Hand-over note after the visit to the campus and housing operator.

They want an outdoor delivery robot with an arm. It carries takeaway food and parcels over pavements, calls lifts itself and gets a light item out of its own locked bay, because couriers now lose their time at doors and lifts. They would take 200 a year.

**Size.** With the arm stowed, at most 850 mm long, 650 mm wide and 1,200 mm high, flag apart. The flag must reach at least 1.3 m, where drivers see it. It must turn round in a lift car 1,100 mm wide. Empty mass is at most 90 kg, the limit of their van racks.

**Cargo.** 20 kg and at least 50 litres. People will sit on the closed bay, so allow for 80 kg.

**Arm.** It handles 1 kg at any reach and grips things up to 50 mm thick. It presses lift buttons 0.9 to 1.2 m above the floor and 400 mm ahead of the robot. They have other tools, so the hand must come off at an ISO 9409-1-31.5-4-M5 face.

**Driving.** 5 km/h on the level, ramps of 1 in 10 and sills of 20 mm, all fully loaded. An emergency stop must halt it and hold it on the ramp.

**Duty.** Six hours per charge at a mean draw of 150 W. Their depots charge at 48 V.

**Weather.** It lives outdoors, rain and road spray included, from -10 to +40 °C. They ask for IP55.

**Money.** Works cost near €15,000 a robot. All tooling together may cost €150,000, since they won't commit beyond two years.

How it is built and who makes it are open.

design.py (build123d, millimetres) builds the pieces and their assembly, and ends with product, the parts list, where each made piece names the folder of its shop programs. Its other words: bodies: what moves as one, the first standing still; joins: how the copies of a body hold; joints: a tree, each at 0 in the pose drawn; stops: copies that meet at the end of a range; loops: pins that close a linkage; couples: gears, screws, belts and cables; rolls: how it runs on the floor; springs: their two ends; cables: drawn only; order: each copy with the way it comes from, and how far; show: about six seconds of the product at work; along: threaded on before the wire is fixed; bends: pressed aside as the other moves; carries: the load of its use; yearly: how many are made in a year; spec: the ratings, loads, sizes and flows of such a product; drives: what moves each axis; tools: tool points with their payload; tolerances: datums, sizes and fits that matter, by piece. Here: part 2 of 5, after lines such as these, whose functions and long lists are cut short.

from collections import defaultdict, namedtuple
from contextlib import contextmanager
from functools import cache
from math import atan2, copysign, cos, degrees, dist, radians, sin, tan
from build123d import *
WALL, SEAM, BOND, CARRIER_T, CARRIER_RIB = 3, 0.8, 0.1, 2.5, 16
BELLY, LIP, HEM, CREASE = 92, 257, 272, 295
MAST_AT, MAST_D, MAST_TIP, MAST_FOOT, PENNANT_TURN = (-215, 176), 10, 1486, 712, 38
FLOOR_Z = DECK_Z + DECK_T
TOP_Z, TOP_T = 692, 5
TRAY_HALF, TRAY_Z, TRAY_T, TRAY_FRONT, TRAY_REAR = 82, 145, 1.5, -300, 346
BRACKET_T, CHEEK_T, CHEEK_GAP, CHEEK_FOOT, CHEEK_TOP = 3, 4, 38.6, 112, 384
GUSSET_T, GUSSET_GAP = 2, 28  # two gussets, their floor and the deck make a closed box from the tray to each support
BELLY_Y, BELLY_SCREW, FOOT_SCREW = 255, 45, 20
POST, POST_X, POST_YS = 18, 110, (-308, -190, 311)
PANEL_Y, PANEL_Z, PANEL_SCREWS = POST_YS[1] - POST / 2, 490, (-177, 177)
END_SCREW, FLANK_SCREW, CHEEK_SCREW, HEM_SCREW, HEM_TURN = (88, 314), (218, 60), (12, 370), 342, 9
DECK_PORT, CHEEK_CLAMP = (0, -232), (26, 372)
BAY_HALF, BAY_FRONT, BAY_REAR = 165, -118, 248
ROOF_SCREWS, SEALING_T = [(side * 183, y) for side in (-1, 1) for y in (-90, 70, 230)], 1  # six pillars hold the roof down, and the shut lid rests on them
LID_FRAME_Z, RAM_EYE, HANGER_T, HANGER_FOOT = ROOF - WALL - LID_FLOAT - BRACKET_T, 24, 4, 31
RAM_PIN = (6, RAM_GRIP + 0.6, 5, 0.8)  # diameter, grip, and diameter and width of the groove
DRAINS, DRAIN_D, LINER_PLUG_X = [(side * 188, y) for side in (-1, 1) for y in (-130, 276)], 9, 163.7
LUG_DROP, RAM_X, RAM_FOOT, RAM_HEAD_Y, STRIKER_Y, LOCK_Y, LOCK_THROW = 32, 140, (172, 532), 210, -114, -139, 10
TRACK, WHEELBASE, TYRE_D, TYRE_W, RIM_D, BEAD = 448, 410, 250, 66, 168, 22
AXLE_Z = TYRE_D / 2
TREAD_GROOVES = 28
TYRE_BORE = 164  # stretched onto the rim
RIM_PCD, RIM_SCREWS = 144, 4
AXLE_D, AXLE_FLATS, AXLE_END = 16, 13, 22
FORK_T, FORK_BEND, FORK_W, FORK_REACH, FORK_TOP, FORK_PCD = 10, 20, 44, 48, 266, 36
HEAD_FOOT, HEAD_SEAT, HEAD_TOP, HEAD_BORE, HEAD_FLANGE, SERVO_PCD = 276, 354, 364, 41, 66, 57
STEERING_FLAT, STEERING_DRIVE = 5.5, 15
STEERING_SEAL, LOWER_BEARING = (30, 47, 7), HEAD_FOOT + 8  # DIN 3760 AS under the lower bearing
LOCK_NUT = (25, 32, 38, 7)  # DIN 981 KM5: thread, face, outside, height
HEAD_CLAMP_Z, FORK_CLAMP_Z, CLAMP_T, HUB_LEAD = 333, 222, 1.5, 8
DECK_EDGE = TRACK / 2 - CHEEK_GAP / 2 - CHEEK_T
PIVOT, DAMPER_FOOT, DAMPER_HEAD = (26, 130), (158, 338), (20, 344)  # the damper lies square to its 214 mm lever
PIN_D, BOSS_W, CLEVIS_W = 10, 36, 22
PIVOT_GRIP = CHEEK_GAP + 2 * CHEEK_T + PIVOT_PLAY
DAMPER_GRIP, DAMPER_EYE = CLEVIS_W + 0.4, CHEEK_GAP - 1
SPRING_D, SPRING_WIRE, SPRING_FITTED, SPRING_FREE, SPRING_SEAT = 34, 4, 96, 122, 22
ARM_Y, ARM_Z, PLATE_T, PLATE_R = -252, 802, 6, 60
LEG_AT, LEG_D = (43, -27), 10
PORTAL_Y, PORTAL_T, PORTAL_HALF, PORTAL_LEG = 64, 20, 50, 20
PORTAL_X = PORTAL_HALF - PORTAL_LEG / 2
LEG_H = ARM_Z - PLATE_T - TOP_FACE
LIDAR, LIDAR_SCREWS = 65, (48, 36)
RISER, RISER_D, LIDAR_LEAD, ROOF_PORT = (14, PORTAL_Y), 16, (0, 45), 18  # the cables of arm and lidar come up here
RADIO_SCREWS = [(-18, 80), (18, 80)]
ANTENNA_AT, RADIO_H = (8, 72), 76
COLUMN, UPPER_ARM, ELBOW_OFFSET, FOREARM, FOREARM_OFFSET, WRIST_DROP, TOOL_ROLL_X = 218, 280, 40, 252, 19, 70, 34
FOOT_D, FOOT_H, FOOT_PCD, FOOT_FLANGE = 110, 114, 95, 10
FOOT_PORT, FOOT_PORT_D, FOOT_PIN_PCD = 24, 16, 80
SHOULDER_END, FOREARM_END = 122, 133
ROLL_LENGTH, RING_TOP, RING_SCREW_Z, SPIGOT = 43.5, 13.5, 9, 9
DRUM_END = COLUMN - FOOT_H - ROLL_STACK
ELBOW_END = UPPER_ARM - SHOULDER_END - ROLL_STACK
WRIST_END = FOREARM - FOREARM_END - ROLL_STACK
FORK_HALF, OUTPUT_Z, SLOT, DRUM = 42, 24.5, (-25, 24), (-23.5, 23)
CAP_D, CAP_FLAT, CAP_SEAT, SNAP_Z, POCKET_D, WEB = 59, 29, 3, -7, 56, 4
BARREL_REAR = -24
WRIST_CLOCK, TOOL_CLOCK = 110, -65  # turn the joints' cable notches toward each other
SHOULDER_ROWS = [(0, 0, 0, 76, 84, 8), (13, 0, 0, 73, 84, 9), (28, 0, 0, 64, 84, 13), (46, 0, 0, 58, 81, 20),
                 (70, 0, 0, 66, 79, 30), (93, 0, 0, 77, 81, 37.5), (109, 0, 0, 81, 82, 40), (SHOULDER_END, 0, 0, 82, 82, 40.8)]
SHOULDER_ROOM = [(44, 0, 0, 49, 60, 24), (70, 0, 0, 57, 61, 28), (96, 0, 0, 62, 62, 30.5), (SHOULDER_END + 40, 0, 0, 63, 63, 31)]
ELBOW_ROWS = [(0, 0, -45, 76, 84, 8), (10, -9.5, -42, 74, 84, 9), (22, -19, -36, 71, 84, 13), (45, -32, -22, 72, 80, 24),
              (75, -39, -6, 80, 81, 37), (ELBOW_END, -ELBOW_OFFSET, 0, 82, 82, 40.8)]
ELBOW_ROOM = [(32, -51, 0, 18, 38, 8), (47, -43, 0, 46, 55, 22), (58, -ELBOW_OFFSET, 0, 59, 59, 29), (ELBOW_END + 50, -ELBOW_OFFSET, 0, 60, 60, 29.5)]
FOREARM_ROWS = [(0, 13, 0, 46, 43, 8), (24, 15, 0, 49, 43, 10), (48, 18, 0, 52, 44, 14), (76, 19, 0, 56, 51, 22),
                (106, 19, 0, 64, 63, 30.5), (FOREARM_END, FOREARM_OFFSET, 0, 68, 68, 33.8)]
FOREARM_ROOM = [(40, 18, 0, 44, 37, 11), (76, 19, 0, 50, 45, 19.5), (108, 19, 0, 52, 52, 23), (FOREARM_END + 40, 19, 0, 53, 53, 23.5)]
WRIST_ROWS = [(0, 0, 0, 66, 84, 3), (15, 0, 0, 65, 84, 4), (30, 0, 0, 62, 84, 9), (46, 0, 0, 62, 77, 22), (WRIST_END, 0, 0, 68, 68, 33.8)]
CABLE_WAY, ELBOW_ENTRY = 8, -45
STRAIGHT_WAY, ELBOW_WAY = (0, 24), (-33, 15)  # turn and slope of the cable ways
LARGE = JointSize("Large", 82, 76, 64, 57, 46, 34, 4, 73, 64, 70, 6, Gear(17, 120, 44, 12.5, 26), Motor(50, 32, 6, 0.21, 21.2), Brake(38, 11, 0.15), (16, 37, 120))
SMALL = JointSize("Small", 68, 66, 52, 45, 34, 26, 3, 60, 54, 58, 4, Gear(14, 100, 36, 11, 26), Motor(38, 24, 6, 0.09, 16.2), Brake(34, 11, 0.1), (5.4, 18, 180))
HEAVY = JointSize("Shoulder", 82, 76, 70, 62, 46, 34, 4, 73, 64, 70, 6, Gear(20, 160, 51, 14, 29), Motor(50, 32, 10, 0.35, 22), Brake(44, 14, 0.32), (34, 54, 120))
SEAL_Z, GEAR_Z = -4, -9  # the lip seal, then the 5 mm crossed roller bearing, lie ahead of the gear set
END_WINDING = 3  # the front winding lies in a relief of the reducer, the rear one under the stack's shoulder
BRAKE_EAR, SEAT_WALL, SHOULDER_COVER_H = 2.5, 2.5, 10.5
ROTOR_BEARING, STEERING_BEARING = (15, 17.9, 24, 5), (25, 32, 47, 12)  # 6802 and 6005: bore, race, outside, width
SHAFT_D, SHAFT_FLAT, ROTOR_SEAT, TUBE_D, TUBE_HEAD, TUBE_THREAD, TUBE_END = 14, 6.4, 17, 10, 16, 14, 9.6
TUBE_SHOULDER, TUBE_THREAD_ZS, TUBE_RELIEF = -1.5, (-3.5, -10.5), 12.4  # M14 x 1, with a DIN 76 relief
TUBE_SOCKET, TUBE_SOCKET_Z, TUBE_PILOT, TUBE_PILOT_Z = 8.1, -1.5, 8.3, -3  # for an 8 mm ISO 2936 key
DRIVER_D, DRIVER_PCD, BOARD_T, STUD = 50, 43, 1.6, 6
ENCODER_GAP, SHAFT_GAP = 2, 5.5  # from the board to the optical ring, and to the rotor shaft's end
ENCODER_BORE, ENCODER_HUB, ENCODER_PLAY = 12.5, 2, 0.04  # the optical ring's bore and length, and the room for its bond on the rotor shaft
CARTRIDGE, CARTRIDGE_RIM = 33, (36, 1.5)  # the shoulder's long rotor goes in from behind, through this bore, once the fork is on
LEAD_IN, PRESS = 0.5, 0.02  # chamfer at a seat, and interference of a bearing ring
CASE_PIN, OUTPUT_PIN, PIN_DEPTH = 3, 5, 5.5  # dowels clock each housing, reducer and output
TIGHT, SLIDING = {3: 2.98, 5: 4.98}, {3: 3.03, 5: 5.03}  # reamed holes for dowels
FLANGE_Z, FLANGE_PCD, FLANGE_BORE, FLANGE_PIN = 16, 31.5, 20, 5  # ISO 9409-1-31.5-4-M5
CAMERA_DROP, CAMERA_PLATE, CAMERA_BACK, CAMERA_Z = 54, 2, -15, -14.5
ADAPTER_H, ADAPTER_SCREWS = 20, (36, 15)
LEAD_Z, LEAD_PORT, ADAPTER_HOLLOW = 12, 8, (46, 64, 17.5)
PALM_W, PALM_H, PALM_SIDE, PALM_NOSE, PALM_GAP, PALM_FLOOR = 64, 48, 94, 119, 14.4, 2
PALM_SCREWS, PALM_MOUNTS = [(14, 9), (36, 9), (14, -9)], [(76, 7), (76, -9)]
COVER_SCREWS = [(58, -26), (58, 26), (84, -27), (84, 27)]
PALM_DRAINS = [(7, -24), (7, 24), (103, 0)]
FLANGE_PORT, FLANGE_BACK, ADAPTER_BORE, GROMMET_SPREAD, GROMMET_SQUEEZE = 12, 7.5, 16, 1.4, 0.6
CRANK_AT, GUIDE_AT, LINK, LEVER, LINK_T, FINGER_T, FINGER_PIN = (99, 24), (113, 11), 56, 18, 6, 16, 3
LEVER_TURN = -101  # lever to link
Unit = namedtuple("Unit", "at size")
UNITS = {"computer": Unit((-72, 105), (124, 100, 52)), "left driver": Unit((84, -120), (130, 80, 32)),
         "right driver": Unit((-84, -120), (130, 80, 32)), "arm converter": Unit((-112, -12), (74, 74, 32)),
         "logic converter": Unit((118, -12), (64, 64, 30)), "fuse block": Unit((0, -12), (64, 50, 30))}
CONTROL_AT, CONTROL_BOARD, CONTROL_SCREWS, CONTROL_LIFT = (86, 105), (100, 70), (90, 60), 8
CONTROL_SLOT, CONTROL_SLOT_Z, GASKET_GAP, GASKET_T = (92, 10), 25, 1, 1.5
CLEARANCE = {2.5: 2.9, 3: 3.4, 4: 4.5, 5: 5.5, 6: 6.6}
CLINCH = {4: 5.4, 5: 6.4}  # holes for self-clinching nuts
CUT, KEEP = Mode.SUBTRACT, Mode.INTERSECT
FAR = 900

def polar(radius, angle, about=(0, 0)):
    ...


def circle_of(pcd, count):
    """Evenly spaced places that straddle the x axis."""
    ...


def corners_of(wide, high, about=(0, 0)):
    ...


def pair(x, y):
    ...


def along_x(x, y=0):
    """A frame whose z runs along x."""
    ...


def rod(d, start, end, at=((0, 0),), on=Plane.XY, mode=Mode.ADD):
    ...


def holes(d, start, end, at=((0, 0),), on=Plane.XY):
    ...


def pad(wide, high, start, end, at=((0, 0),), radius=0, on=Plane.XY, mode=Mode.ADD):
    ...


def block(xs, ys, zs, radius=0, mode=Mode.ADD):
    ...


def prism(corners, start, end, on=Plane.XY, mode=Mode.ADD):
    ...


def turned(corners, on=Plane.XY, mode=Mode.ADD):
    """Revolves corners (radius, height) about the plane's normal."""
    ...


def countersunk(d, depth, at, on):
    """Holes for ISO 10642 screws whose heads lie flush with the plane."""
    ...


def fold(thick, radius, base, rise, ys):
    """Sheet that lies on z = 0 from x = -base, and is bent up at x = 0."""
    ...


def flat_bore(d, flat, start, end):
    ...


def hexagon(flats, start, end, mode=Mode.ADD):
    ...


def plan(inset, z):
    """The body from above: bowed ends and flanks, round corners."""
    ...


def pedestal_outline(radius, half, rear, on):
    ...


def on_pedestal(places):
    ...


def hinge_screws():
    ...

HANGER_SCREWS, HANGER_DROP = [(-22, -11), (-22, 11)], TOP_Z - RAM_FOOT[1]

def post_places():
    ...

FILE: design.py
def make_gusset_floor():
    with BuildPart() as part:
        fold(GUSSET_T, GUSSET_T, DECK_EDGE - TRAY_HALF, TRAY_Z + 10 - CHEEK_FOOT, (-GUSSET_GAP / 2, GUSSET_GAP / 2))
        holes(6, 0, GUSSET_T, [(-FOOT_SCREW, 0)])  # drain
    return part.part


def make_belly_bracket():
    with BuildPart() as part:
        fold(BRACKET_T, BRACKET_T, 30, TRAY_Z - BELLY - WALL, (-60, 60))
        holes(CLINCH[5], 0, BRACKET_T, [(-FOOT_SCREW, -BELLY_SCREW), (-FOOT_SCREW, BELLY_SCREW)])
    return part.part


def make_support_cheek():
    half = [(44, CHEEK_FOOT, 12), (44, 160, 30), (24, 215, 30), (24, 305, 15), (36, 322, 15), (36, CHEEK_TOP, 12)]
    y, z = CHEEK_SCREW
    with BuildPart() as part:
        prism(half + [(-u, v, r) for u, v, r in half[::-1]], 0, CHEEK_T)
        holes(PIN_D + 0.2, 0, CHEEK_T, pair(*PIVOT) + pair(*DAMPER_HEAD))
        holes(5, 0, CHEEK_T, [(y, z)])
        holes(11, 0, CHEEK_T, [(-y, z)])  # the driver reaches the other cheek through here
        holes(3, 0, CHEEK_T, [CHEEK_CLAMP])
    return part.part


def make_support_web():
    with BuildPart() as part:
        block((-CHEEK_GAP / 2, CHEEK_GAP / 2), (CHEEK_FOOT + 4, CHEEK_TOP - 4), (0, CHEEK_T))
    return part.part


def make_post():
    length = TOP_Z - FLOOR_Z
    with BuildPart() as part:
        pad(POST, POST, 0, length)
        holes(6, 0, 19)
        holes(6, length - 19, length)
        holes(4, -POST, POST, [(0, PANEL_Z - FLOOR_Z + z) for z in PANEL_SCREWS], Plane.XZ)
    return part.part


def carrier_screws():
    return corners_of(2 * END_SCREW[0], 2 * END_SCREW[1]) + corners_of(2 * FLANK_SCREW[0], 2 * FLANK_SCREW[1])


def hanger_frame():
    return Pos(RAM_X + RAM_EYE / 2, RAM_FOOT[0], TOP_Z) * Rot(0, 180, 0)


def hanger_screws():
    return [tuple((hanger_frame() * Pos(*at)).position)[:2] for at in HANGER_SCREWS]


def leg_screws():
    return pair(*LEG_AT) + pair(PORTAL_X, PORTAL_Y)


def make_top_plate():
    with BuildPart() as part:
        extrude(plan(30, 0), TOP_T)
        block((-BAY_HALF, BAY_HALF), (BAY_FRONT, BAY_REAR), (0, TOP_T), 14, CUT)
        holes(CLEARANCE[6], 0, TOP_T, post_places())
        holes(5.5, 0, TOP_T, carrier_screws() + on_pedestal(leg_screws()))
        holes(CLEARANCE[3], 0, TOP_T, on_pedestal(corners_of(*LIDAR_SCREWS)))
        holes(ROOF_PORT, 0, TOP_T, on_pedestal([RISER, LIDAR_LEAD]))
        holes(9, 0, TOP_T, [MAST_AT])
        holes(DRAIN_D + 2, 0, TOP_T, DRAINS)
        holes(4, 0, TOP_T, ROOF_SCREWS + hinge_screws())
        countersunk(4, TOP_T, hanger_screws() + pair(15, LOCK_Y), Plane.XY.offset(TOP_T))
    return part.part


def unit_screws(unit):
    return [(unit.at[0] + side * (unit.size[0] / 2 + 7), unit.at[1]) for side in (-1, 1)]


CONTROL_COVER = Unit(CONTROL_AT, (114, 84, 34))
UNIT_SCREWS = [place for unit in (*UNITS.values(), CONTROL_COVER) for place in unit_screws(unit)]


def make_electronics_plate():
    with BuildPart() as part:
        pad(340, 380, 0, BRACKET_T, radius=12)
        holes(5, 0, BRACKET_T, [place for z in PANEL_SCREWS for place in pair(POST_X, z)])
        holes(CLINCH[4], 0, BRACKET_T, UNIT_SCREWS)
        holes(3, 0, BRACKET_T, corners_of(*CONTROL_SCREWS, CONTROL_AT))
    return part.part


def make_control_board():
    with BuildPart() as part:
        pad(*CONTROL_BOARD, 0, BOARD_T)
        holes(3.2, 0, BOARD_T, corners_of(*CONTROL_SCREWS))
    return part.part


def make_control_cover():
    wide, high, deep = CONTROL_COVER.size
    with BuildPart() as part:
        pad(wide, high, 0, deep, radius=5)
        pad(wide + 28, 14, 0, 5, radius=4)
        pad(wide + 2, high + 2, 0, GASKET_GAP, mode=CUT)  # the ears stop the rim on its gasket
        pad(wide - 4, high - 4, 0, deep - 2, radius=3, mode=CUT)
        pad(*CONTROL_SLOT, 0, high, [(0, CONTROL_SLOT_Z)], 3, Plane.XZ, CUT)  # the leads leave downward
        holes(CLEARANCE[4], 0, 5, pair(wide / 2 + 7, 0))
    return part.part


# ---------------------------------------------------------------- running gear

HEAD = Plane((0, WHEELBASE / 2, 0), (1, 0, 0), (0, 0, 1))


@cache
def swing_arm_body():
    """I-section arm from the pivot between the wheels up to the steering head"""
    flange = HEAD_FLANGE / 2
    with BuildPart() as part:
        prism([(39, PIVOT[1]), (50, 212, 110), (115, 278, 60), (190, 278), (190, 312), (96, 312, 90), (16, 226, 130), (13, PIVOT[1])], -13, 13, Plane.YZ)
        for side in (-1, 1):
            prism([(36, 154, 4), (44, 215, 116), (112, 284, 66), (168, 284, 5), (168, 306, 5), (99, 306, 84), (22, 223, 124), (20, 154, 4)],
                  side * 7, side * 13, Plane.YZ, CUT)
        rod(30, -BOSS_W / 2, BOSS_W / 2, [PIVOT], Plane.YZ)
        y, z = DAMPER_FOOT
        prism([(y - 16, 300), (y - 11, z + 11, 10), (190, z + 11), (190, 300)], -5, 5, Plane.YZ)
        turned([(0, HEAD_FOOT), (29, HEAD_FOOT), (29, HEAD_TOP - 24), (flange, HEAD_TOP - 16), (flange, HEAD_TOP), (0, HEAD_TOP)], HEAD)
        rod(11, -flange, flange, [(WHEELBASE / 2, HEAD_CLAMP_Z)], Plane.YZ)
    return part.part


def make_swing_arm():
    seat, bore, flange = (STEERING_BEARING[2] - PRESS) / 2, HEAD_BORE / 2, HEAD_FLANGE / 2
    lower, upper = LOWER_BEARING + STEERING_BEARING[3], HEAD_SEAT - STEERING_BEARING[3]  # each bearing is pressed to its own shoulder
    with BuildPart() as part:
        add(swing_arm_body())
        turned([(0, HEAD_FOOT), (seat + LEAD_IN, HEAD_FOOT), (seat, HEAD_FOOT + LEAD_IN), (seat, lower), (bore, lower), (bore, upper), (seat, upper),
                (seat, HEAD_TOP - LEAD_IN), (seat + LEAD_IN, HEAD_TOP), (0, HEAD_TOP)], HEAD, CUT)
        holes(4, HEAD_TOP - 10, HEAD_TOP, circle_of(SERVO_PCD, 4), HEAD)
        for side in (-1, 1):
            holes(3, side * (flange - 7.5), side * flange, [(WHEELBASE / 2, HEAD_CLAMP_Z)], Plane.YZ)
        holes(PIN_D + 2, -BOSS_W, BOSS_W, [PIVOT], Plane.YZ)
        holes(PIN_D, -BOSS_W, BOSS_W, [DAMPER_FOOT], Plane.YZ)
    return part.part


def make_steering_shaft():
    seat, top, end, lip = LOWER_BEARING - FORK_TOP, HEAD_SEAT - FORK_TOP, HEAD_TOP - FORK_TOP + 14, STEERING_SEAL[0] / 2
    r, race, tip = FORK_PCD / 2 + 4, (STEERING_BEARING[0] - 0.02) / 2, top + LOCK_NUT[3] + 0.5  # it slides through the inner rings
    with BuildPart() as part:
        turned([(0, -4), (5.4, -4), (5.9, -3.5), (5.9, 0), (r - 0.5, 0), (r, 0.5), (r, 7.5), (r - 0.5, 8), (lip, 8), (lip, seat - 1), (lip - LEAD_IN, seat), (race, seat),
                (race, top - 2), (11.3, top - 2), (11.3, top + 0.5), (race, top + 0.5), (race, tip - 1), (race - 1, tip), (7, tip), (7, end - 1), (6, end), (0, end)])
        block((STEERING_FLAT, 10), (-10, 10), (end - STEERING_DRIVE, end), mode=CUT)
        holes(5, 0, 8, circle_of(FORK_PCD, 4))
    return part.part


def axle_hole(start, end, at, on, play=0.0, mode=CUT):
    with BuildSketch(on.offset(start)) as sketch:
        with Locations(at):
            Circle((AXLE_D + play) / 2)
            Rectangle(AXLE_FLATS + play, 2 * AXLE_D, mode=KEEP)
    extrude(sketch.sketch, end - start, mode=mode)


def make_wheel_bracket():
    drop, half = FORK_TOP - AXLE_Z, FORK_W / 2
    with BuildPart() as part:
        fold(FORK_T, FORK_BEND, FORK_REACH + half, drop + half, (-half, half))
        fillet(part.edges().filter_by(Axis.Z).group_by(Axis.X)[0] + part.edges().filter_by(Axis.X).group_by(Axis.Z)[-1], 16)
        axle_hole(-FORK_T, 0, (0, drop), Plane.YZ, 0.3)
        holes(12, 0, FORK_T, [(-FORK_REACH, 0)])
        holes(3, -FORK_T, 0, [(0, FORK_TOP - FORK_CLAMP_Z)], Plane.YZ)
        countersunk(5, FORK_T, circle_of(FORK_PCD, 4), Plane((-FORK_REACH, 0, FORK_T), (1, 0, 0), (0, 0, 1)))
    return part.part


def headed_pin(d, grip, groove, clip):
    """A pin with a groove for a DIN 6799 clip"""
    r, end = d / 2 - 0.02, -grip - clip - 3
    with BuildPart() as part:
        turned([(0, 2.5), (d * 0.7 - 0.5, 2.5), (d * 0.7, 2), (d * 0.7, 0), (r, 0), (r, -grip), (groove / 2, -grip), (groove / 2, -grip - clip),
                (r, -grip - clip), (r, end + 0.8), (r - 0.8, end), (0, end)])
    return part.part


def make_pivot_pin():
    return headed_pin(PIN_D, PIVOT_GRIP, 8, 1.1)


def make_damper_pin():
    return headed_pin(PIN_D, DAMPER_GRIP, 8, 1.1)


def make_push_rod_pin():
    return headed_pin(*RAM_PIN)


def make_suspension_spring():  # one envelope for main spring and helper
    return ring(SPRING_D - 2 * SPRING_WIRE, SPRING_D, 0, SPRING_FITTED)


def make_rim_ring():
    with BuildPart() as part:
        turned([(65, 0), (89.5, 0), (89.5, 6), (88.5, 7), (82, 7), (82, 4), (65, 4)])
        countersunk(4, 4, circle_of(RIM_PCD, RIM_SCREWS), Plane.XY.offset(4))
    return part.part


COVER_WALL, COVER_RISE = 2, 14


def wheel_cover_form(inset):
    with BuildPart() as part:
        turned([(0, COVER_RISE - inset), (20, COVER_RISE - inset), (101, -2 - inset), (0, -2 - inset)])
    return part.part


def make_wheel_cover():
    with BuildPart() as part:
        rod(163, 0.2, COVER_RISE)
        add(wheel_cover_form(0), mode=KEEP)
        add(wheel_cover_form(COVER_WALL), mode=CUT)
        holes(8.5, 0, COVER_RISE)
    return part.part


def make_centre_cap():
    with BuildPart() as part:
        turned([(0, 2.5), (17.5, 2.5), (19, 1), (19, 0), (3.1, 0), (3.1, -2.5), (4, -2.5), (4, -11), (3, -12), (0, -12)])
        holes(2.5, 0, 2.5, pair(14, 0))  # for a pin spanner
    return part.part


# ---------------------------------------------------------------- pedestal

FOOT_PINS = circle_of(FOOT_PIN_PCD, 4)[:2]


def make_pedestal_plate():
    with BuildPart() as part:
        extrude(pedestal_outline(PLATE_R, PORTAL_HALF + 1, 86, Plane.XY), PLATE_T, dir=(0, 0, 1))
        holes(6, 0, PLATE_T, circle_of(FOOT_PCD, 4))
        holes(TIGHT[CASE_PIN], 0, PLATE_T, FOOT_PINS)
        holes(RISER_D, 0, PLATE_T, [RISER])
        holes(CLEARANCE[3], 0, PLATE_T, RADIO_SCREWS + [LIDAR_LEAD])  # the last drains the arm's foot
        countersunk(5, PLATE_T, leg_screws(), Plane.XY.offset(PLATE_T))
    return part.part


def make_pedestal_leg():
    with BuildPart() as part:
        rod(LEG_D, 0, LEG_H)
        holes(5, 0, 15)
        holes(5, LEG_H - 15, LEG_H)
    return part.part


def make_pedestal_portal():
    inner = PORTAL_HALF - PORTAL_LEG
    with BuildPart() as part:
        prism([(-PORTAL_HALF, 0), (-inner, 0), (-inner, LEG_H - 14, 4.5), (inner, LEG_H - 14, 4.5), (inner, 0), (PORTAL_HALF, 0),
               (PORTAL_HALF, LEG_H), (-PORTAL_HALF, LEG_H)], -PORTAL_T / 2, PORTAL_T / 2, Plane.XZ)
        holes(5, 0, 15, pair(PORTAL_X, 0))
        holes(5, LEG_H - 15, LEG_H, pair(PORTAL_X, 0))
        holes(RISER_D, LEG_H - 14, LEG_H, [(RISER[0], RISER[1] - PORTAL_Y)])
    return part.part


def make_radio_housing():
    with BuildPart() as part:
        block((-25, 25), (57, 86), (0, RADIO_H), 2)
        block((-23, 23), (59, 84), (0, RADIO_H - 2), mode=CUT)
        pad(10, 8, 0, 12, RADIO_SCREWS)
        holes(2.3, 0, 10, RADIO_SCREWS)
        holes(6.5, 0, RADIO_H, [ANTENNA_AT])
        prism([(-10, 0), (-10, 34, 9), (7, 34, 9), (23, 12), (23, 0)], -55, -60, Plane.XZ, CUT)  # slides over the arm's plug, its leads and their bush
    return part.part


# ---------------------------------------------------------------- arm joints

def pin_on(pcd):
    """The place of the dowel between two screws of a circle."""
    return [(-pcd / 2, 0)]


Levels = namedtuple("Levels", "wave reducer stator bearing winding shield brake driver")


def levels(size):
    """Where a joint's parts end, from its output face."""
    reducer = -size.gear.case
    stator = reducer - 0.5 - size.motor.stack
    winding = stator - END_WINDING - 0.5
    brake = winding - WEB - size.brake.length
    return Levels(reducer + 11, reducer, stator, stator - 2, winding, winding - WEB, brake, brake - 3.5)


def case_screw(size):
    """Length of the reducer's screws, and the level of their heads."""
    length = 5 * round(size.gear.case / 5)
    return length, length - size.gear.case - 6


def standoff_length(size):
    return levels(size).shield - BRAKE_EAR - levels(size).driver


def joint_bores(size, front):
    """Diameter, top and bottom of the seats for reducer, stator, end winding and rear bearing."""
    z, stator, bearing = levels(size), size.motor.stator, CARTRIDGE if size is HEAVY else ROTOR_BEARING[2]
    return [(size.reducer, front, z.reducer), (stator, z.reducer, z.stator), (stator - 2, z.stator, z.winding), (bearing, z.winding, z.shield)]


def joint_seat(size, frame, front, rear, pocket=POCKET_D):
    on, z, corners = Plane(frame), levels(size), [(0, front)]
    for d, top, bottom in joint_bores(size, front):
        mouth = [(d / 2, top)] if top == z.stator else [(d / 2 + LEAD_IN, top), (d / 2, top - LEAD_IN)]
        corners += mouth + [(d / 2, bottom)]
    turned(corners + [(pocket / 2, z.shield), (pocket / 2, rear), (0, rear)], on, CUT)
    holes(3, z.reducer - 8.5, z.reducer, circle_of(size.reducer_pcd, size.screws), on)
    holes(2.5, z.shield, z.shield + 7, circle_of(DRIVER_PCD, 3), on)
    holes(TIGHT[CASE_PIN], z.reducer - PIN_DEPTH, z.reducer, pin_on(size.reducer_pcd), on)
    holes(CLEARANCE[3], z.shield, z.winding, [(size.motor.lead, 0)], on)  # the crimped cores of motor and thermistor pass singly, then click into their plugs


def seat_relief(size, outside):
    """Thins the wall round a reducer, between the two lands that centre it: diameter, from and to."""
    return outside - 2 * SEAT_WALL, levels(size).reducer + 3, -5


def roll_housing(size):
    r, pilot = size.barrel / 2, size.pilot / 2 - 0.02
    with BuildPart() as part:
        turned([(0, -1), (r - 0.4, -1), (r, -1.4), (r, 0.6 - ROLL_LENGTH), (r - 0.6, -ROLL_LENGTH), (pilot, -ROLL_LENGTH),
                (pilot, -ROLL_LENGTH - 2), (pilot - LEAD_IN, -ROLL_LENGTH - 2.5), (0, -ROLL_LENGTH - 2.5)])
        joint_seat(size, Pos(), -1, -ROLL_LENGTH - 2.5, DRIVER_D)
        holes(CLEARANCE[3], -ROLL_LENGTH, 0, circle_of(size.flange_pcd, size.screws))
        holes(5.8, -20, 0, circle_of(size.flange_pcd, size.screws))
        holes(SLIDING[CASE_PIN], -ROLL_LENGTH, PIN_DEPTH - ROLL_LENGTH, pin_on(size.flange_pcd))
    return part.part


def make_large_roll_housing():
    return roll_housing(LARGE)


def make_small_roll_housing():
    return roll_housing(SMALL)


def ring_screws(size):
    """Frames of the radial screws round an output ring, with z outward. Two stand closer together, so that the link fits one way only."""
    half = [(k + 0.5) * 360 / size.screws - 8 * (k == 0) for k in range(size.screws // 2)]
    return [Rot(0, 0, side * angle) * Pos(0, 0, RING_SCREW_Z) * along_x(size.barrel / 2 - 0.2) for side in (1, -1) for angle in half]


def output_ring(size):
    r, cup, bore, hub = size.barrel / 2, size.cup / 2, TUBE_HEAD / 2, size.output / 2 + 0.5
    with BuildPart() as part:
        turned([(bore + LEAD_IN, 0), (hub, 0), (hub + 0.5, -0.5), (r - 0.4, -0.5), (r, -0.1), (r, RING_TOP - 0.4), (r - 0.4, RING_TOP),
                (cup + LEAD_IN, RING_TOP), (cup, RING_TOP - LEAD_IN), (cup, WEB), (bore, WEB), (bore, LEAD_IN)])
        holes(CLEARANCE[size.output_screw], 0, WEB, circle_of(size.output_pcd, size.screws))
        holes(TIGHT[OUTPUT_PIN], 0, WEB, pin_on(size.output_pcd))
        for frame in ring_screws(size):
            countersunk(3, 8, [(0, 0)], Plane(frame))
    return part.part


def make_large_output_ring():
    return output_ring(LARGE)


def make_small_output_ring():
    return output_ring(SMALL)

def shaft_flats(size):
    """The flats that drive the wave generator and the brake hub."""
    z, width = levels(size), ROTOR_BEARING[3]
    return (z.reducer + width, z.wave), (z.driver + SHAFT_GAP, z.bearing - width)


def rotor_shaft(size):
    z, end, race, seat = levels(size), SHAFT_D / 2, (ROTOR_BEARING[0] + PRESS / 2) / 2, ROTOR_SEAT / 2
    (front, nose), (tail, rear) = shaft_flats(size)
    stub, shoulder = (ENCODER_BORE - ENCODER_PLAY) / 2, tail + ENCODER_HUB
    with BuildPart() as part:
        turned([(5.3, nose), (end - 0.4, nose), (end, nose - 0.4), (end, front), (race, front - 0.5), (race, z.reducer), (8.9, z.reducer),
                (8.9, z.reducer - 1.5), (seat, z.reducer - 1.5), (seat, z.bearing + 0.3), (seat - 0.3, z.bearing), (race, z.bearing), (race, rear + 0.5),
                (end, rear), (end, shoulder + 0.4), (end - 0.4, shoulder), (stub, shoulder), (stub, tail + 0.3), (stub - 0.3, tail), (5.3, tail)])
        for zs in shaft_flats(size):
            block((SHAFT_FLAT, 10), (-10, 10), zs, mode=CUT)
    return part.part


def make_rotor_shaft():
    return rotor_shaft(LARGE)


def make_shoulder_rotor_shaft():
    return rotor_shaft(HEAVY)


def cable_tube(size):
    """Screwed into the reducer's output with 3 N m, and centred by its head; its tail lines the board's hole."""
    r, head, crest, relief, tail, pilot = TUBE_D / 2, TUBE_HEAD / 2 - 0.02, TUBE_THREAD / 2, TUBE_RELIEF / 2, TUBE_END / 2, TUBE_PILOT / 2
    neck, end, (last, first) = levels(size).driver + SHAFT_GAP - 0.5, levels(size).driver - BOARD_T, TUBE_THREAD_ZS
    with BuildPart() as part:
        turned([(5.5, WEB), (head - LEAD_IN, WEB), (head, WEB - LEAD_IN), (head, TUBE_SHOULDER + 0.3), (head - 0.3, TUBE_SHOULDER), (relief, TUBE_SHOULDER),
                (relief, last), (crest, last), (crest, first + crest - relief), (relief, first), (r, first),
                (r, neck), (tail, neck), (tail, end + 0.3), (tail - 0.3, end), (4.3, end), (4, end + 0.6), (4, TUBE_PILOT_Z - 0.3), (pilot, TUBE_PILOT_Z), (pilot, WEB - 1.5)])
        hexagon(TUBE_SOCKET, TUBE_SOCKET_Z, WEB, CUT)
    return part.part


def make_cable_tube():
    return cable_tube(LARGE)


def make_shoulder_cable_tube():
    return cable_tube(HEAVY)


def make_joint_driver_board():
    with BuildPart() as part:
        rod(DRIVER_D, 0, BOARD_T)
        holes(TUBE_END + 0.8, 0, BOARD_T)
        holes(2.7, 0, BOARD_T, circle_of(DRIVER_PCD, 3))
        block((23, 30), (-20, 20), (0, BOARD_T), mode=CUT)  # the camera lead passes here
    return part.part


# ---------------------------------------------------------------- arm links

def link_section(x, y, turn, wide, high, corner):
    with BuildSketch(Plane(Pos(x, y) * Rot(0, 0, turn) * Plane.YZ.location)) as sketch:
        RectangleRounded(wide, high, corner)
    return sketch.sketch


def link_room(rows):
    with BuildPart() as part:
        loft([link_section(*row) for row in rows], ruled=True)
    return part.part


def fork_body(rows):
    _, _, turn, wide, high, corner = rows[0]
    with BuildPart() as part:
        Cylinder(wide / 2, high, rotation=(0, 0, turn))
        fillet(part.edges().filter_by(GeomType.CIRCLE), corner)
        split(bisect_by=Plane.YZ.rotated((0, 0, turn)), keep=Keep.BOTTOM)
        loft([link_section(*row) for row in rows])
    return part.part


def spigot(size, frame):
    """Enters an output ring; the frame lies on the link's shoulder, with z toward the ring."""
    r = size.cup / 2 - 0.02
    turned([(0, 0), (r, 0), (r, SPIGOT - LEAD_IN), (r - LEAD_IN, SPIGOT), (0, SPIGOT)], Plane(frame))
    for screw in ring_screws(size):
        holes(3, -20, 0, on=Plane(frame * Pos(0, 0, RING_TOP - 2 * RING_SCREW_Z) * screw))


def housing_flange(size, frame):
    """Takes a roll housing's pilot and screws."""
    r = size.pilot / 2
    turned([(0, 0), (r + LEAD_IN, 0), (r, -LEAD_IN), (r, -4), (0, -4)], Plane(frame), CUT)
    holes(3, -9, 0, circle_of(size.flange_pcd, size.screws), Plane(frame))
    holes(TIGHT[CASE_PIN], -PIN_DEPTH, 0, pin_on(size.flange_pcd), Plane(frame))


def snap_groove(on):
    holes(POCKET_D + 1.2, SNAP_Z - 2, SNAP_Z, on=on)


def cable_way(turn, slope):
    """From the pocket in the output cheek down into the link's hollow."""
    return Rot(0, 0, turn) * Pos(POCKET_D / 2, 0, 35) * Rot(0, 90 + slope, 0)


def fork_slot(root):
    with BuildPart() as part:
        prism([(-150, 150), (-150, -150), *root], *SLOT)
    return part.part


def fork_cheeks(size, way=STRAIGHT_WAY, entry=0):
    holes(POCKET_D, OUTPUT_Z + WEB, FAR)
    holes(POCKET_D, -FAR, 0)
    pad(80, 20, -FAR, 25, [(0, OUTPUT_Z - 10)], 10, Plane(Rot(0, 0, entry) * Plane.YZ.location), CUT)  # the reducer's output seats here
    turned([(0, 0), (TUBE_HEAD / 2, 0), (TUBE_HEAD / 2, OUTPUT_Z + WEB - LEAD_IN), (TUBE_HEAD / 2 + LEAD_IN, OUTPUT_Z + WEB), (0, OUTPUT_Z + WEB)], mode=CUT)
    holes(CLEARANCE[size.output_screw], 0, FORK_HALF, circle_of(size.output_pcd, size.screws))
    holes(TIGHT[OUTPUT_PIN], 0, FORK_HALF, pin_on(size.output_pcd))
    for face in (Plane.XY.offset(FORK_HALF), Plane.YX.offset(FORK_HALF)):
        holes(CAP_D + 0.4, -CAP_SEAT, 2, on=face)
        snap_groove(face)
    holes(CABLE_WAY, -6, 56, on=Plane(cable_way(*way)))


SHOULDER_ROOT = [(40, -150), (40, 150)]
ELBOW_ROOT = [(-50, -150), (44, -17, 20), (44, -2.5, 4), (150, 13), (150, 150)]
WRIST_ROOT = [(56, -150), (56, -31), (37, -10, 12), (37, 17, 12), (54, 38), (54, 150)]


def foot_body():
    with BuildPart() as part:
        turned([(50, 0), (FOOT_D / 2, 0), (FOOT_D / 2, 12, 30), (43, 56, 120), (LARGE.barrel / 2, FOOT_H), (31, FOOT_H), (31.5, FOOT_H - 12),
                (36, FOOT_H - 22), (38, 55, 120), (49.5, 12, 25)])
        with BuildPart() as ribs:
            rod(22, 0, 95, circle_of(FOOT_PCD - 2, 4))
            turned([(0, 0), (53, 0), (52, 12), (40.5, 56), (38, 95), (0, 95)], mode=KEEP)
        with BuildSketch(Plane.XY.offset(FOOT_FLANGE)):
            with PolarLocations(FOOT_PCD / 2 + 10.3, 4, 45):
                SlotCenterToCenter(20, 12)
        extrude(amount=FOOT_H, mode=CUT)
    return part.part


def make_arm_foot():
    with BuildPart() as part:
        add(foot_body())
        holes(CLEARANCE[6], 0, FOOT_FLANGE, circle_of(FOOT_PCD, 4))
        housing_flange(LARGE, Pos(0, 0, FOOT_H))
        holes(SLIDING[CASE_PIN], 0, PIN_DEPTH, FOOT_PINS)
        holes(FOOT_PORT_D, -30, -FOOT_D, [(0, FOOT_PORT)], Plane.XZ)
    return part.part


def shoulder_drum_body():
    with BuildPart() as part:
        rod(LARGE.drum, *DRUM)
        pad(54, 45, 0, DRUM_END - 2, radius=6, on=Plane.YZ)
        turned([(0, 0), (LARGE.barrel / 2, 0), (LARGE.barrel / 2, -2), (36, -4.5), (0, -4.5)], Plane(along_x(DRUM_END)))
    return part.part


def shoulder_drum_room():
    with BuildPart() as part:
        turned([(0, 0), (27, 0), (28, 50), (0, 50)], Plane(along_x(DRUM_END)))
        pad(26, 26, DRUM_END - 9, DRUM_END + 1, [(0, -7.5)], 5, Plane.YZ)
        pad(14, 8, 26, DRUM_END, [(0, -16.5)], 3, Plane.YZ)
    return part.part


def shoulder_drum_port():
    """Bus, camera lead and motor cores pass the rear wall here"""
    with BuildPart() as part:
        block((19.5, 27.8), (-5, 5), (DRUM[0] - 1, -16.5), 3)
    return part.part


def drum_seat(size, turn=0):
    joint_seat(size, Pos(0, 0, OUTPUT_Z) * Rot(0, 0, turn), DRUM[1] - OUTPUT_Z, DRUM[0] - OUTPUT_Z)


def make_shoulder_drum():
    with BuildPart() as part:
        add(shoulder_drum_body())
        spigot(LARGE, along_x(DRUM_END))
        add(shoulder_drum_room(), mode=CUT)
        add(shoulder_drum_port(), mode=CUT)
        drum_seat(HEAVY)
        holes(CARTRIDGE_RIM[0] + 0.4, 0, CARTRIDGE_RIM[1], on=Plane.XY.offset(OUTPUT_Z + levels(HEAVY).shield))
    return part.part


def make_bearing_cartridge():  # the brake's plate holds its rim in the shoulder drum
    r, bore, rim, step = CARTRIDGE / 2 - 0.01, ROTOR_BEARING[2] / 2, CARTRIDGE_RIM[0] / 2, CARTRIDGE_RIM[1]
    with BuildPart() as part:
        turned([(bore, 0), (rim, 0), (rim, step), (r, step), (r, WEB + 1), (r - LEAD_IN, WEB + 1.5), (bore + LEAD_IN, WEB + 1.5), (bore, WEB + 1)])
    return part.part


def make_shoulder_fork():
    with BuildPart() as part:
        add(fork_body(SHOULDER_ROWS))
        add(fork_slot(SHOULDER_ROOT), mode=CUT)
        add(link_room(SHOULDER_ROOM), mode=CUT)
        fork_cheeks(LARGE)
        housing_flange(LARGE, along_x(SHOULDER_END))
    return part.part


def spigot_room(size, frame, depth):
    r = size.cup / 2 - 5
    with BuildPart() as part:
        turned([(0, -depth), (r - 1, -depth, 8), (r, 0), (r, 50), (0, 50)], Plane(frame))
    return part.part


ELBOW_SPIGOT, ELBOW_UNDERCUT = along_x(ELBOW_END, -ELBOW_OFFSET), (71, -28, -4)  # milled behind the spigot: diameter, from and to
WRIST_SPIGOT, WRIST_HOLLOW = along_x(WRIST_END), 14


def make_elbow_fork():
    with BuildPart() as part:
        add(fork_body(ELBOW_ROWS))
        spigot(LARGE, ELBOW_SPIGOT)
        add(fork_slot(ELBOW_ROOT), mode=CUT)
        add(link_room(ELBOW_ROOM), mode=CUT)
        holes(*ELBOW_UNDERCUT, on=Plane(ELBOW_SPIGOT))
        fork_cheeks(LARGE, ELBOW_WAY, ELBOW_ENTRY)
    return part.part


def forearm_body():
    with BuildPart() as part:
        rod(LARGE.drum, *DRUM)
        loft([link_section(*row) for row in FOREARM_ROWS])
    return part.part


def forearm_room():
    with BuildPart() as part:
        add(link_room(FOREARM_ROOM))
        pad(14, 6.5, 21.5, FOREARM_END - 15, [(12, -16)], 3, Plane.YZ)
    return part.part


FOREARM_CLOCK = 24
FOREARM_FLANGE, FOREARM_UNDERCUT = along_x(FOREARM_END, FOREARM_OFFSET), (58, -27, -12)  # milled behind the flange: diameter, from and to


def make_forearm():
    with BuildPart() as part:
        add(forearm_body())
        add(forearm_room(), mode=CUT)
        drum_seat(LARGE, FOREARM_CLOCK)
        holes(*seat_relief(LARGE, LARGE.drum), on=Plane.XY.offset(OUTPUT_Z))
        holes(*FOREARM_UNDERCUT, on=Plane(FOREARM_FLANGE))
        housing_flange(SMALL, FOREARM_FLANGE)
    return part.part


def make_wrist_fork():
    with BuildPart() as part:
        add(fork_body(WRIST_ROWS))
        spigot(SMALL, WRIST_SPIGOT)
        add(fork_slot(WRIST_ROOT), mode=CUT)
        add(spigot_room(SMALL, WRIST_SPIGOT, WRIST_HOLLOW), mode=CUT)
        fork_cheeks(SMALL)
    return part.part


TOOL_SEAT, BARREL_UNDERCUT = along_x(TOOL_ROLL_X, WRIST_DROP), (SMALL.barrel - 2 * SEAT_WALL, -49, -41)  # milled round the brake
WRIST_WAY, WRIST_WAY_ENDS = Pos(-11, 26, -17.5) * Rot(-74, 0, 0), (-10, 28)  # the cable way between the two brake pockets


def wrist_housing_body():
    with BuildPart() as part:
        rod(SMALL.drum, *DRUM)
        pad(46, 44, 0, -WRIST_DROP, [(1, 0)], 8, Plane.XZ)
        rod(SMALL.barrel, BARREL_REAR, TOOL_ROLL_X - 1, [(WRIST_DROP, 0)], Plane.YZ)
    return part.part


def make_wrist_housing():
    with BuildPart() as part:
        add(wrist_housing_body())
        drum_seat(SMALL, WRIST_CLOCK)
        joint_seat(SMALL, TOOL_SEAT * Rot(0, 0, TOOL_CLOCK), -1, BARREL_REAR - TOOL_ROLL_X)
        holes(*seat_relief(SMALL, SMALL.drum), on=Plane.XY.offset(OUTPUT_Z))
        holes(*seat_relief(SMALL, SMALL.barrel), on=Plane(TOOL_SEAT))
        holes(*BARREL_UNDERCUT, on=Plane(TOOL_SEAT))
        snap_groove(Plane(Pos(BARREL_REAR - 2, WRIST_DROP) * Rot(0, -90, 0)))
        holes(CABLE_WAY, *WRIST_WAY_ENDS, on=Plane(WRIST_WAY))
    return part.part


def snap_skirt(gap=28):
    """Four springy tabs whose beads catch in a link's groove"""
    r = POCKET_D / 2 - 0.15
    with BuildPart() as part:
        turned([(r - 1.15, -2), (r, -2), (r, SNAP_Z + 0.1), (r + 0.5, SNAP_Z - 0.4), (r + 0.5, SNAP_Z - 0.8), (r - 0.2, SNAP_Z - 2), (r - 0.9, SNAP_Z - 2)])
        pad(FAR, gap, -FAR, -2, mode=CUT)
        pad(gap, FAR, -FAR, -2, mode=CUT)
    return part.part


def make_joint_cap():
    with BuildPart() as part:
        turned([(0, -2), (CAP_D / 2, -2), (CAP_D / 2, 0, 0.5), (0, 0)])
        prism([(CAP_FLAT, -2), (CAP_D, -2), (CAP_D, 0), (CAP_FLAT - 0.1, 0)], -20, 20, Plane.YZ, CUT)  # a blade lifts the cap here
        add(snap_skirt())
    return part.part


def make_shoulder_cover():  # on the rear cheek, raised over the shoulder's brake and board
    r, room, top = CAP_D / 2, POCKET_D / 2 - 1.3, SHOULDER_COVER_H
    with BuildPart() as part:
        turned([(0, top), (r, top, 5), (r, -2), (room, -2), (room, top - 2, 3), (0, top - 2)])
        add(snap_skirt(16))
    return part.part


def make_wrist_cap():
    r = SMALL.barrel / 2
    with BuildPart() as part:
        turned([(0, 7), (r, 7, 8), (r, -2), (29.8, -2), (29.8, -1), (27.9, -1), (27.9, -2), (26.5, -2), (26.5, 5, 3), (0, 5)])
        add(snap_skirt())
    return part.part


# ---------------------------------------------------------------- hand

def make_tool_flange():
    """ISO 9409-1-31.5-4-M5"""
    r, cup, bore, port = SMALL.barrel / 2, SMALL.cup / 2 - 0.02, FLANGE_BORE / 2, FLANGE_PORT / 2
    with BuildPart() as part:
        turned([(port, FLANGE_BACK), (22, FLANGE_BACK), (22, 4.5), (cup - LEAD_IN, 4.5), (cup, 5), (cup, RING_TOP), (r, RING_TOP), (r, FLANGE_Z - 0.4), (r - 0.4, FLANGE_Z),
                (bore + LEAD_IN, FLANGE_Z), (bore, FLANGE_Z - LEAD_IN), (bore, FLANGE_Z - 4), (port, FLANGE_Z - 4)])
        holes(5, 0, FLANGE_Z, circle_of(FLANGE_PCD, 4))
        holes(FLANGE_PIN, 0, FLANGE_Z, [(FLANGE_PCD / 2, 0)])
        for frame in ring_screws(SMALL):
            holes(3, -14, 0, on=Plane(frame))
    return part.part


def adapter_body():
    r, pilot, bore = SMALL.barrel / 2, FLANGE_BORE / 2 - 0.02, ADAPTER_BORE / 2
    with BuildPart() as part:
        turned([(bore, -5), (pilot - LEAD_IN, -5), (pilot, -4.5), (pilot, 0), (r - 0.4, 0), (r, 0.4), (r, ADAPTER_H - 1), (r - 1, ADAPTER_H),
                (bore + 1, ADAPTER_H), (bore, ADAPTER_H - 1)])
    return part.part


def make_gripper_adapter():
    with BuildPart() as part:
        add(adapter_body())
        add(ring(*ADAPTER_HOLLOW[:2], 0, ADAPTER_HOLLOW[2]), mode=CUT)
        holes(CLEARANCE[5], 0, 7, circle_of(FLANGE_PCD, 4))
        holes(9, 7, ADAPTER_H, circle_of(FLANGE_PCD, 4))
        holes(FLANGE_PIN + 0.2, 0, ADAPTER_H, [(FLANGE_PCD / 2, 0)])
        holes(3, ADAPTER_H - 9, ADAPTER_H, corners_of(*ADAPTER_SCREWS))
        holes(LEAD_PORT, 0, -SMALL.barrel, [(0, LEAD_Z)], Plane.XZ)  # camera socket
    return part.part


CAMERA_SCREWS = pair(22.5, CAMERA_Z)  # RealSense D435: two M3 in its back, 45 apart, which take 3 mm of screw
CAMERA_SEAT = Plane((CAMERA_BACK - CAMERA_PLATE, 0, 0), (0, -1, 0), (-1, 0, 0))


def make_camera_bracket():
    on, t, back = Plane((0, 0, CAMERA_DROP), (0, 1, 0), (1, 0, 0)), CAMERA_PLATE, CAMERA_BACK
    with BuildPart() as part:
        prism([(back, CAMERA_Z), (back, 0, t), (0, 0, 2 * t), (0, CAMERA_DROP), (-t, CAMERA_DROP), (-t, t, t), (back - t, t, 2 * t), (back - t, CAMERA_Z)], -11, 11, Plane.XZ)
        pad(58, 13, -t, 0, [(0, CAMERA_Z)], 6.5, CAMERA_SEAT)
        rod(SMALL.barrel, -CAMERA_PLATE, 0, on=on)
        holes(FLANGE_BORE + 0.4, -CAMERA_PLATE, 0, on=on)
        holes(CLEARANCE[5], -CAMERA_PLATE, 0, circle_of(FLANGE_PCD, 4) + pair(FLANGE_PCD / 2, 0), on)
        countersunk(3, t, CAMERA_SCREWS, CAMERA_SEAT)
    return part.part


def palm_outline():
    half = [(0, PALM_W / 2, 2), (CRANK_AT[0] + 6, PALM_W / 2, 4), (PALM_NOSE, 16, 4)]
    return half + [(x, -y, r) for x, y, r in half[::-1]]


def palm_room():
    wall = PALM_W / 2 - 3
    half = [(4, wall, 4.5), (52, wall, 4.5), (52, 21, 2), (65, 21, 2), (65, wall, 4.5), (79.5, wall, 4.5), (79.5, 18, 2), (107, 18, 4.5)]
    return half + [(x, -y, r) for x, y, r in half[::-1]]


def make_gripper_body():
    with BuildPart() as part:
        prism(palm_outline(), -PALM_H / 2, PALM_GAP)
        prism(palm_room(), PALM_FLOOR - PALM_H / 2, PALM_GAP, mode=CUT)
        block((70, FAR), (-22, 22), (-PALM_GAP, PALM_GAP), mode=CUT)
        block((PALM_SIDE, FAR), (-FAR, FAR), (-PALM_GAP, PALM_GAP), mode=CUT)
        holes(FINGER_PIN + 0.03, -PALM_H, 0, knuckles())
        holes(3, PALM_GAP - 9, PALM_GAP, COVER_SCREWS)
        holes(CLEARANCE[3], 0, 5, corners_of(*ADAPTER_SCREWS), Plane.YZ)
        holes(10, 0, 5, on=Plane.YZ)
        holes(CLEARANCE[3], -PALM_H / 2, PALM_FLOOR - PALM_H / 2, PALM_DRAINS)
        for side in (1, -1):
            wall = Plane((0, side * PALM_W / 2, 0), (1, 0, 0), (0, side, 0))
            countersunk(3, 4, [(x, -side * z) for x, z in PALM_SCREWS], wall)
            holes(5, -6, 0, [(x - 4, -side * z) for x, z in PALM_MOUNTS], wall)
    return part.part


def knuckles():
    return [(x, side * y) for side in (1, -1) for x, y in (CRANK_AT, GUIDE_AT)]


def make_gripper_cover():
    with BuildPart() as part:
        prism(palm_outline(), PALM_GAP, PALM_H / 2)
        prism(palm_room(), PALM_GAP, PALM_H / 2 - PALM_FLOOR, mode=CUT)
        holes(FINGER_PIN + 0.03, 0, PALM_H, knuckles())
        countersunk(3, 12, COVER_SCREWS, Plane.XY.offset(PALM_H / 2))
    return part.part


def finger_link(*ends):
    with BuildPart() as part:
        with BuildSketch():
            for x, y in ends:
                SlotCenterPoint((x / 2, y / 2), (x, y), 8)
        extrude(amount=LINK_T)
        holes(FINGER_PIN - 0.02, 0, LINK_T, [(0, 0), *ends])
    return part.part


def make_finger_crank():
    return finger_link((LINK, 0), polar(LEVER, LEVER_TURN))


def make_finger_guide():
    return finger_link((LINK, 0))


def make_finger():
    x, y = CRANK_AT[0] - GUIDE_AT[0], CRANK_AT[1] - GUIDE_AT[1]
    with BuildPart() as part:
        prism([(-3, -4, 3), (5, -4, 4), (12, -2.8, 10), (48, -2.8, 1), (48, 3, 3), (22, 5, 8), (10, y + 4.5, 5), (x - 10, y + 4.5, 4)], -FINGER_T / 2, FINGER_T / 2)
        holes(FINGER_PIN + 0.03, -FINGER_T, FINGER_T, [(0, 0), (x, y)])
    return part.part


def make_finger_pad():
    with BuildPart() as part:
        pad(28, FINGER_T - 1, 0, 2, radius=2)
    return part.part


def make_crosshead():
    with BuildPart() as part:
        block((-12, 4), (-11.5, 11.5), (-3.5, 3.5), 2)
        pad(FINGER_PIN + 0.06, 5.5, -4, 4, [(0, -6.4), (0, 6.4)], 1.5, mode=CUT)
        holes(4, -12, 4, on=Plane.YZ)
    return part.part


# ---------------------------------------------------------------- bought parts
# A unit is drawn as its outside and its moving parts, without teeth, balls or windings

KEY = {"ISO4762": {3: 2.5, 4: 3, 5: 4, 6: 5}, "ISO7380": {2.5: 1.5, 3: 2, 4: 2.5, 5: 3, 6: 4, 8: 5}, "ISO10642": {3: 2, 4: 2.5, 5: 3}}
CAP_HEAD, BUTTON_HEAD, PAN_HEAD = {3: 5.5, 4: 7, 5: 8.5, 6: 10}, {2.5: 4.7, 3: 5.7, 4: 7.6, 5: 9.5, 6: 10.5, 8: 14}, {2.9: 5.5, 4.2: 8}


def screw(standard, d, length):
    r = d / 2
    tip = [(r, 0.12 * d - length), (0.38 * d, -length), (0, -length)]
    if standard == "ISO4762":
        head = [(0, d), (CAP_HEAD[d] / 2 - 0.1 * d, d), (CAP_HEAD[d] / 2, 0.9 * d), (CAP_HEAD[d] / 2, 0), (r, 0)]
    elif standard == "ISO7380":
        head = [(0, 0.55 * d), (0.4 * d, 0.55 * d), (0.44 * BUTTON_HEAD[d], 0.25 * d), (BUTTON_HEAD[d] / 2, 0), (r, 0)]
    elif standard == "ISO10642":
        head = [(0, 0), (1.12 * d, 0), (r, -0.62 * d)]
    else:
        head = [(0, 0.83 * d), (0.62 * d, 0.83 * d), (PAN_HEAD[d] / 2, 0.48 * d), (PAN_HEAD[d] / 2, 0), (r, 0)]
        tip = [(r, 0.8 * d - length), (0.1 * d, -length), (0, -length)]
    top = head[0][1]
    with BuildPart() as part:
        turned(head + tip)
        if standard in KEY:
            hexagon(KEY[standard][d], top - 0.4 * d, top, CUT)
        else:
            pad(d, d / 4, top - 0.4 * d, top, mode=CUT)
            pad(d / 4, d, top - 0.4 * d, top, mode=CUT)
    return part.part


def ring(bore, outside, start, end):
    with BuildPart() as part:
        rod(outside, start, end)
        holes(bore, start, end)
    return part.part


def nut(d, flats, height):
    with BuildPart() as part:
        hexagon(flats, 0, height)
        holes(d, 0, height)
    return part.part


def make_axle_nut():
    with BuildPart() as part:
        add(nut(AXLE_D, 24, 14.8))
        turned([(AXLE_D / 2, 14.8), (11.3, 14.8), (9.6, 19.6), (AXLE_D / 2, 19.6)])
    return part.part


def make_steering_lock_nut():  # takes the play out of the head bearings
    bore, face, outside, height = LOCK_NUT
    with BuildPart() as part:
        turned([(bore / 2, 0), (face / 2, 0), (outside / 2, 1.7), (outside / 2, height), (bore / 2, height)])
        pad(5, 5, 0, height, [polar(outside / 2 + 0.5, 90 * k) for k in range(4)], mode=CUT)
    return part.part


def clinch_nut(d, outside):
    with BuildPart() as part:
        turned([(d / 2, -0.9), (CLINCH[d] / 2, -0.9), (CLINCH[d] / 2, 0), (outside / 2, 0), (outside / 2, 2), (d / 2, 2)])
    return part.part


def dowel(d, length):
    with BuildPart() as part:
        rod(d, 0, length)
        chamfer(part.edges().filter_by(GeomType.CIRCLE), d / 10)
    return part.part


def clip(groove, outside, thick, mouth):
    with BuildPart() as part:
        add(ring(groove, outside, 0, thick))
        block((0, outside), (-mouth / 2, mouth / 2), (0, thick), mode=CUT)
    return part.part


def standoff(d, flats, length, stud):
    with BuildPart() as part:
        hexagon(flats, 0, length)
        rod(d, -stud, 0)
        holes(d, length - 6, length)
    return part.part


def inner_ring(bearing, play=0.0):
    bore, race, _, width = bearing
    land = (width + play) / 4
    with BuildPart() as part:
        rod((bore + 2 * race) / 3 + play, 0, width)
        rod(race + play, 0, land)
        rod(race + play, width - land, width)
        holes(bore, 0, width)
    return part.part


def outer_ring(bearing):
    """The row of balls is drawn as a rib, which runs in the inner ring's groove"""
    with BuildPart() as part:
        add(ring(bearing[0], bearing[2], 0, bearing[3]))
        add(inner_ring(bearing, 0.1), mode=CUT)
    return part.part


def pin_slot(d, pcd, start, end):
    """Clocks a piece that its pilot has centred."""
    pad(SLIDING[d] + 0.5, SLIDING[d], start, end, pin_on(pcd), SLIDING[d] / 2, mode=CUT)


def reducer_case(size):
    """Crossed roller outer ring, circular spline, and the floor that carries the rotor's front bearing"""
    r, hub, seat, teeth = size.reducer / 2 - 0.01, size.output / 2 + 0.03, ROTOR_BEARING[2] / 2 + 0.01, size.gear.spline / 2 + 0.03
    foot, relief = levels(size).reducer, size.motor.stator / 2 - 1
    deep, floor, stop = foot + END_WINDING, foot + 4.3, foot + ROTOR_BEARING[3]
    with BuildPart() as part:
        turned([(hub + 2, -1), (r, -1), (r, foot), (relief, foot), (relief, deep), (13.5, deep), (13.5, foot), (seat, foot), (seat, stop), (10.5, stop),
                (10.5, stop + 0.8), (13.5, stop + 0.8), (13.5, floor), (teeth, floor), (teeth, GEAR_Z), (hub, GEAR_Z), (hub, SEAL_Z), (hub + 2, SEAL_Z)])
        holes(CLEARANCE[3], foot, 0, circle_of(size.reducer_pcd, size.screws))
        holes(5.8, case_screw(size)[1], 0, circle_of(size.reducer_pcd, size.screws))
        pin_slot(CASE_PIN, size.reducer_pcd, foot, foot + PIN_DEPTH)
    return part.part


def reducer_output(size):
    """Flexspline and crossed roller inner ring, tapped through for the cable tube"""
    r, cup, rim = size.output / 2, size.gear.spline / 2, GEAR_Z - size.gear.length
    with BuildPart() as part:
        turned([(TUBE_HEAD / 2, 0), (r, 0), (r, -8.5), (10, -8.5), (10, GEAR_Z - 1), (cup, GEAR_Z - 1), (cup, rim), (cup - 1, rim), (cup - 1, GEAR_Z - 2),
                (TUBE_THREAD / 2, GEAR_Z - 2), (TUBE_THREAD / 2, TUBE_SHOULDER), (TUBE_HEAD / 2, TUBE_SHOULDER)])
        pin_slot(OUTPUT_PIN, size.output_pcd, -OUTPUT_PIN, 0)
        holes(size.output_screw, -8.5, 0, circle_of(size.output_pcd, size.screws))
    return part.part


def lip_seal(size):
    return ring(size.output, size.output + 4.06, SEAL_Z, -1)


def face_seal(size):
    """Covers the counterbores of a roll joint, and runs under its output ring."""
    return ring(size.output + 4.5, size.barrel - 1, -1, -0.3)


def keyed_disc(outside, start, end):
    with BuildPart() as part:
        rod(outside, start, end)
        flat_bore(SHAFT_D + 0.03, SHAFT_FLAT + 0.03, start, end)
    return part.part


def wave_generator(size):
    z, rim = levels(size), GEAR_Z - size.gear.length
    with BuildPart() as part:
        add(keyed_disc(size.gear.spline - 2.1, rim, z.wave))
        add(keyed_disc(19, z.wave, GEAR_Z - 2.3))  # its hub runs against a thrust face of the output
        holes(28, z.reducer, z.reducer + ROTOR_BEARING[3] + 1)
    return part.part


def motor_stator(size):
    motor, foot = size.motor, levels(size).stator
    with BuildPart() as part:
        add(ring(motor.rotor + 1, motor.stator - 0.04, foot, foot + motor.stack))
        add(ring(motor.rotor + 4, motor.stator - 3.2, foot - END_WINDING, foot + motor.stack + END_WINDING))
    return part.part


def motor_rotor(size):
    z = levels(size)
    with BuildPart() as part:
        add(ring(ROTOR_SEAT + 0.04, size.motor.rotor, z.stator, z.stator + size.motor.stack))
        holes(ROTOR_SEAT + 1.5, z.reducer - 1.5, z.reducer)
    return part.part


def brake_coil(size):
    """From the link's wall outward: the plate, the room for the disc, then armature, springs and magnet."""
    plate, end, r = levels(size).shield, levels(size).brake, size.brake.d / 2
    with BuildPart() as part:
        turned([(9.5, plate), (r, plate), (r, end), (11, end), (11, end + 4.5), (8, end + 4.5), (8, plate - 3.7), (r - 3.5, plate - 3.7), (r - 3.5, plate - 1.3), (9.5, plate - 1.3)])
        with BuildSketch(Plane.XY.offset(plate)):
            with PolarLocations((r + DRIVER_PCD / 2) / 2, 3, 60):
                RectangleRounded(DRIVER_PCD / 2 - r + 5, 6, 2)
        extrude(amount=-BRAKE_EAR)
        holes(CLEARANCE[2.5], end, plate, circle_of(DRIVER_PCD, 3))
        holes(5.2, end, plate - BRAKE_EAR, circle_of(DRIVER_PCD, 3))
        pad(3.6, 5, end, plate, [(size.motor.lead, 0)], mode=CUT)
    return part.part


def brake_disc(size):
    return keyed_disc(size.brake.d - 8, levels(size).shield - 3.5, levels(size).shield - 1.5)


def make_motor_encoder_ring():
    """An optical track, which leaves the field of the output's magnet alone."""
    bore, back = ENCODER_BORE / 2, SHAFT_GAP + ENCODER_HUB
    with BuildPart() as part:
        turned([(bore, back), (10.5, back), (10.5, ENCODER_GAP + 1), (13.5, ENCODER_GAP + 1), (13.5, ENCODER_GAP), (9.5, ENCODER_GAP),
                (9.5, SHAFT_GAP), (bore, SHAFT_GAP)])
    return part.part


def socket_with_plug(hole, depth, height):
    r = hole / 2
    with BuildPart() as part:
        turned([(0, -depth), (r - 0.05, -depth), (r - 0.05, 0), (r + 1, 0), (r + 1, height, 2), (0, height)])
    return part.part


def make_tyre():
    section, middle = TYRE_W / 2, (TYRE_D - TYRE_W) / 2
    with BuildPart() as grooves:
        for turn in (-38, 38):
            with Locations(Pos(TYRE_D / 2 - 8, 0) * Rot(turn, 0, 0)):
                Box(24, 1.8, 2 * TYRE_W)
        Torus(middle, section - 1.5, rotation=(0, 0, 180), mode=CUT)
        block((0, FAR), (-17, 17), (-FAR, FAR), mode=KEEP)
    with BuildPart() as part:
        with BuildSketch(Plane.XZ):
            with BuildLine():
                side = (middle + 4, (section ** 2 - 16) ** 0.5)
                ThreePointArc(side, (TYRE_D / 2, 0), (side[0], -side[1]))
                Polyline(side, (90, BEAD + 7), (90, BEAD), (TYRE_BORE / 2, BEAD), (TYRE_BORE / 2, -BEAD), (90, -BEAD), (90, -BEAD - 7), (side[0], -side[1]))
            make_face()
        revolve(axis=Axis.Z)
        with PolarLocations(0, TREAD_GROOVES, 180 / TREAD_GROOVES):
            add(grooves.part, mode=CUT)
    return part.part


HUB_BOSS = BEAD + 4 + COVER_RISE - COVER_WALL


def make_hub_motor_rotor():
    with BuildPart() as part:
        turned([(0, HUB_BOSS), (17, HUB_BOSS), (20, BEAD), (RIM_D / 2, BEAD), (RIM_D / 2, -BEAD), (89.5, -BEAD), (89.5, -29), (82, -29), (79, -24),
                (8.05, -24), (8.05, -17), (70.5, -17), (70.5, 13), (0, 13)])
        holes(8, HUB_BOSS - 13, HUB_BOSS)
        holes(4, BEAD - 7.5, BEAD, circle_of(RIM_PCD, RIM_SCREWS))
    return part.part
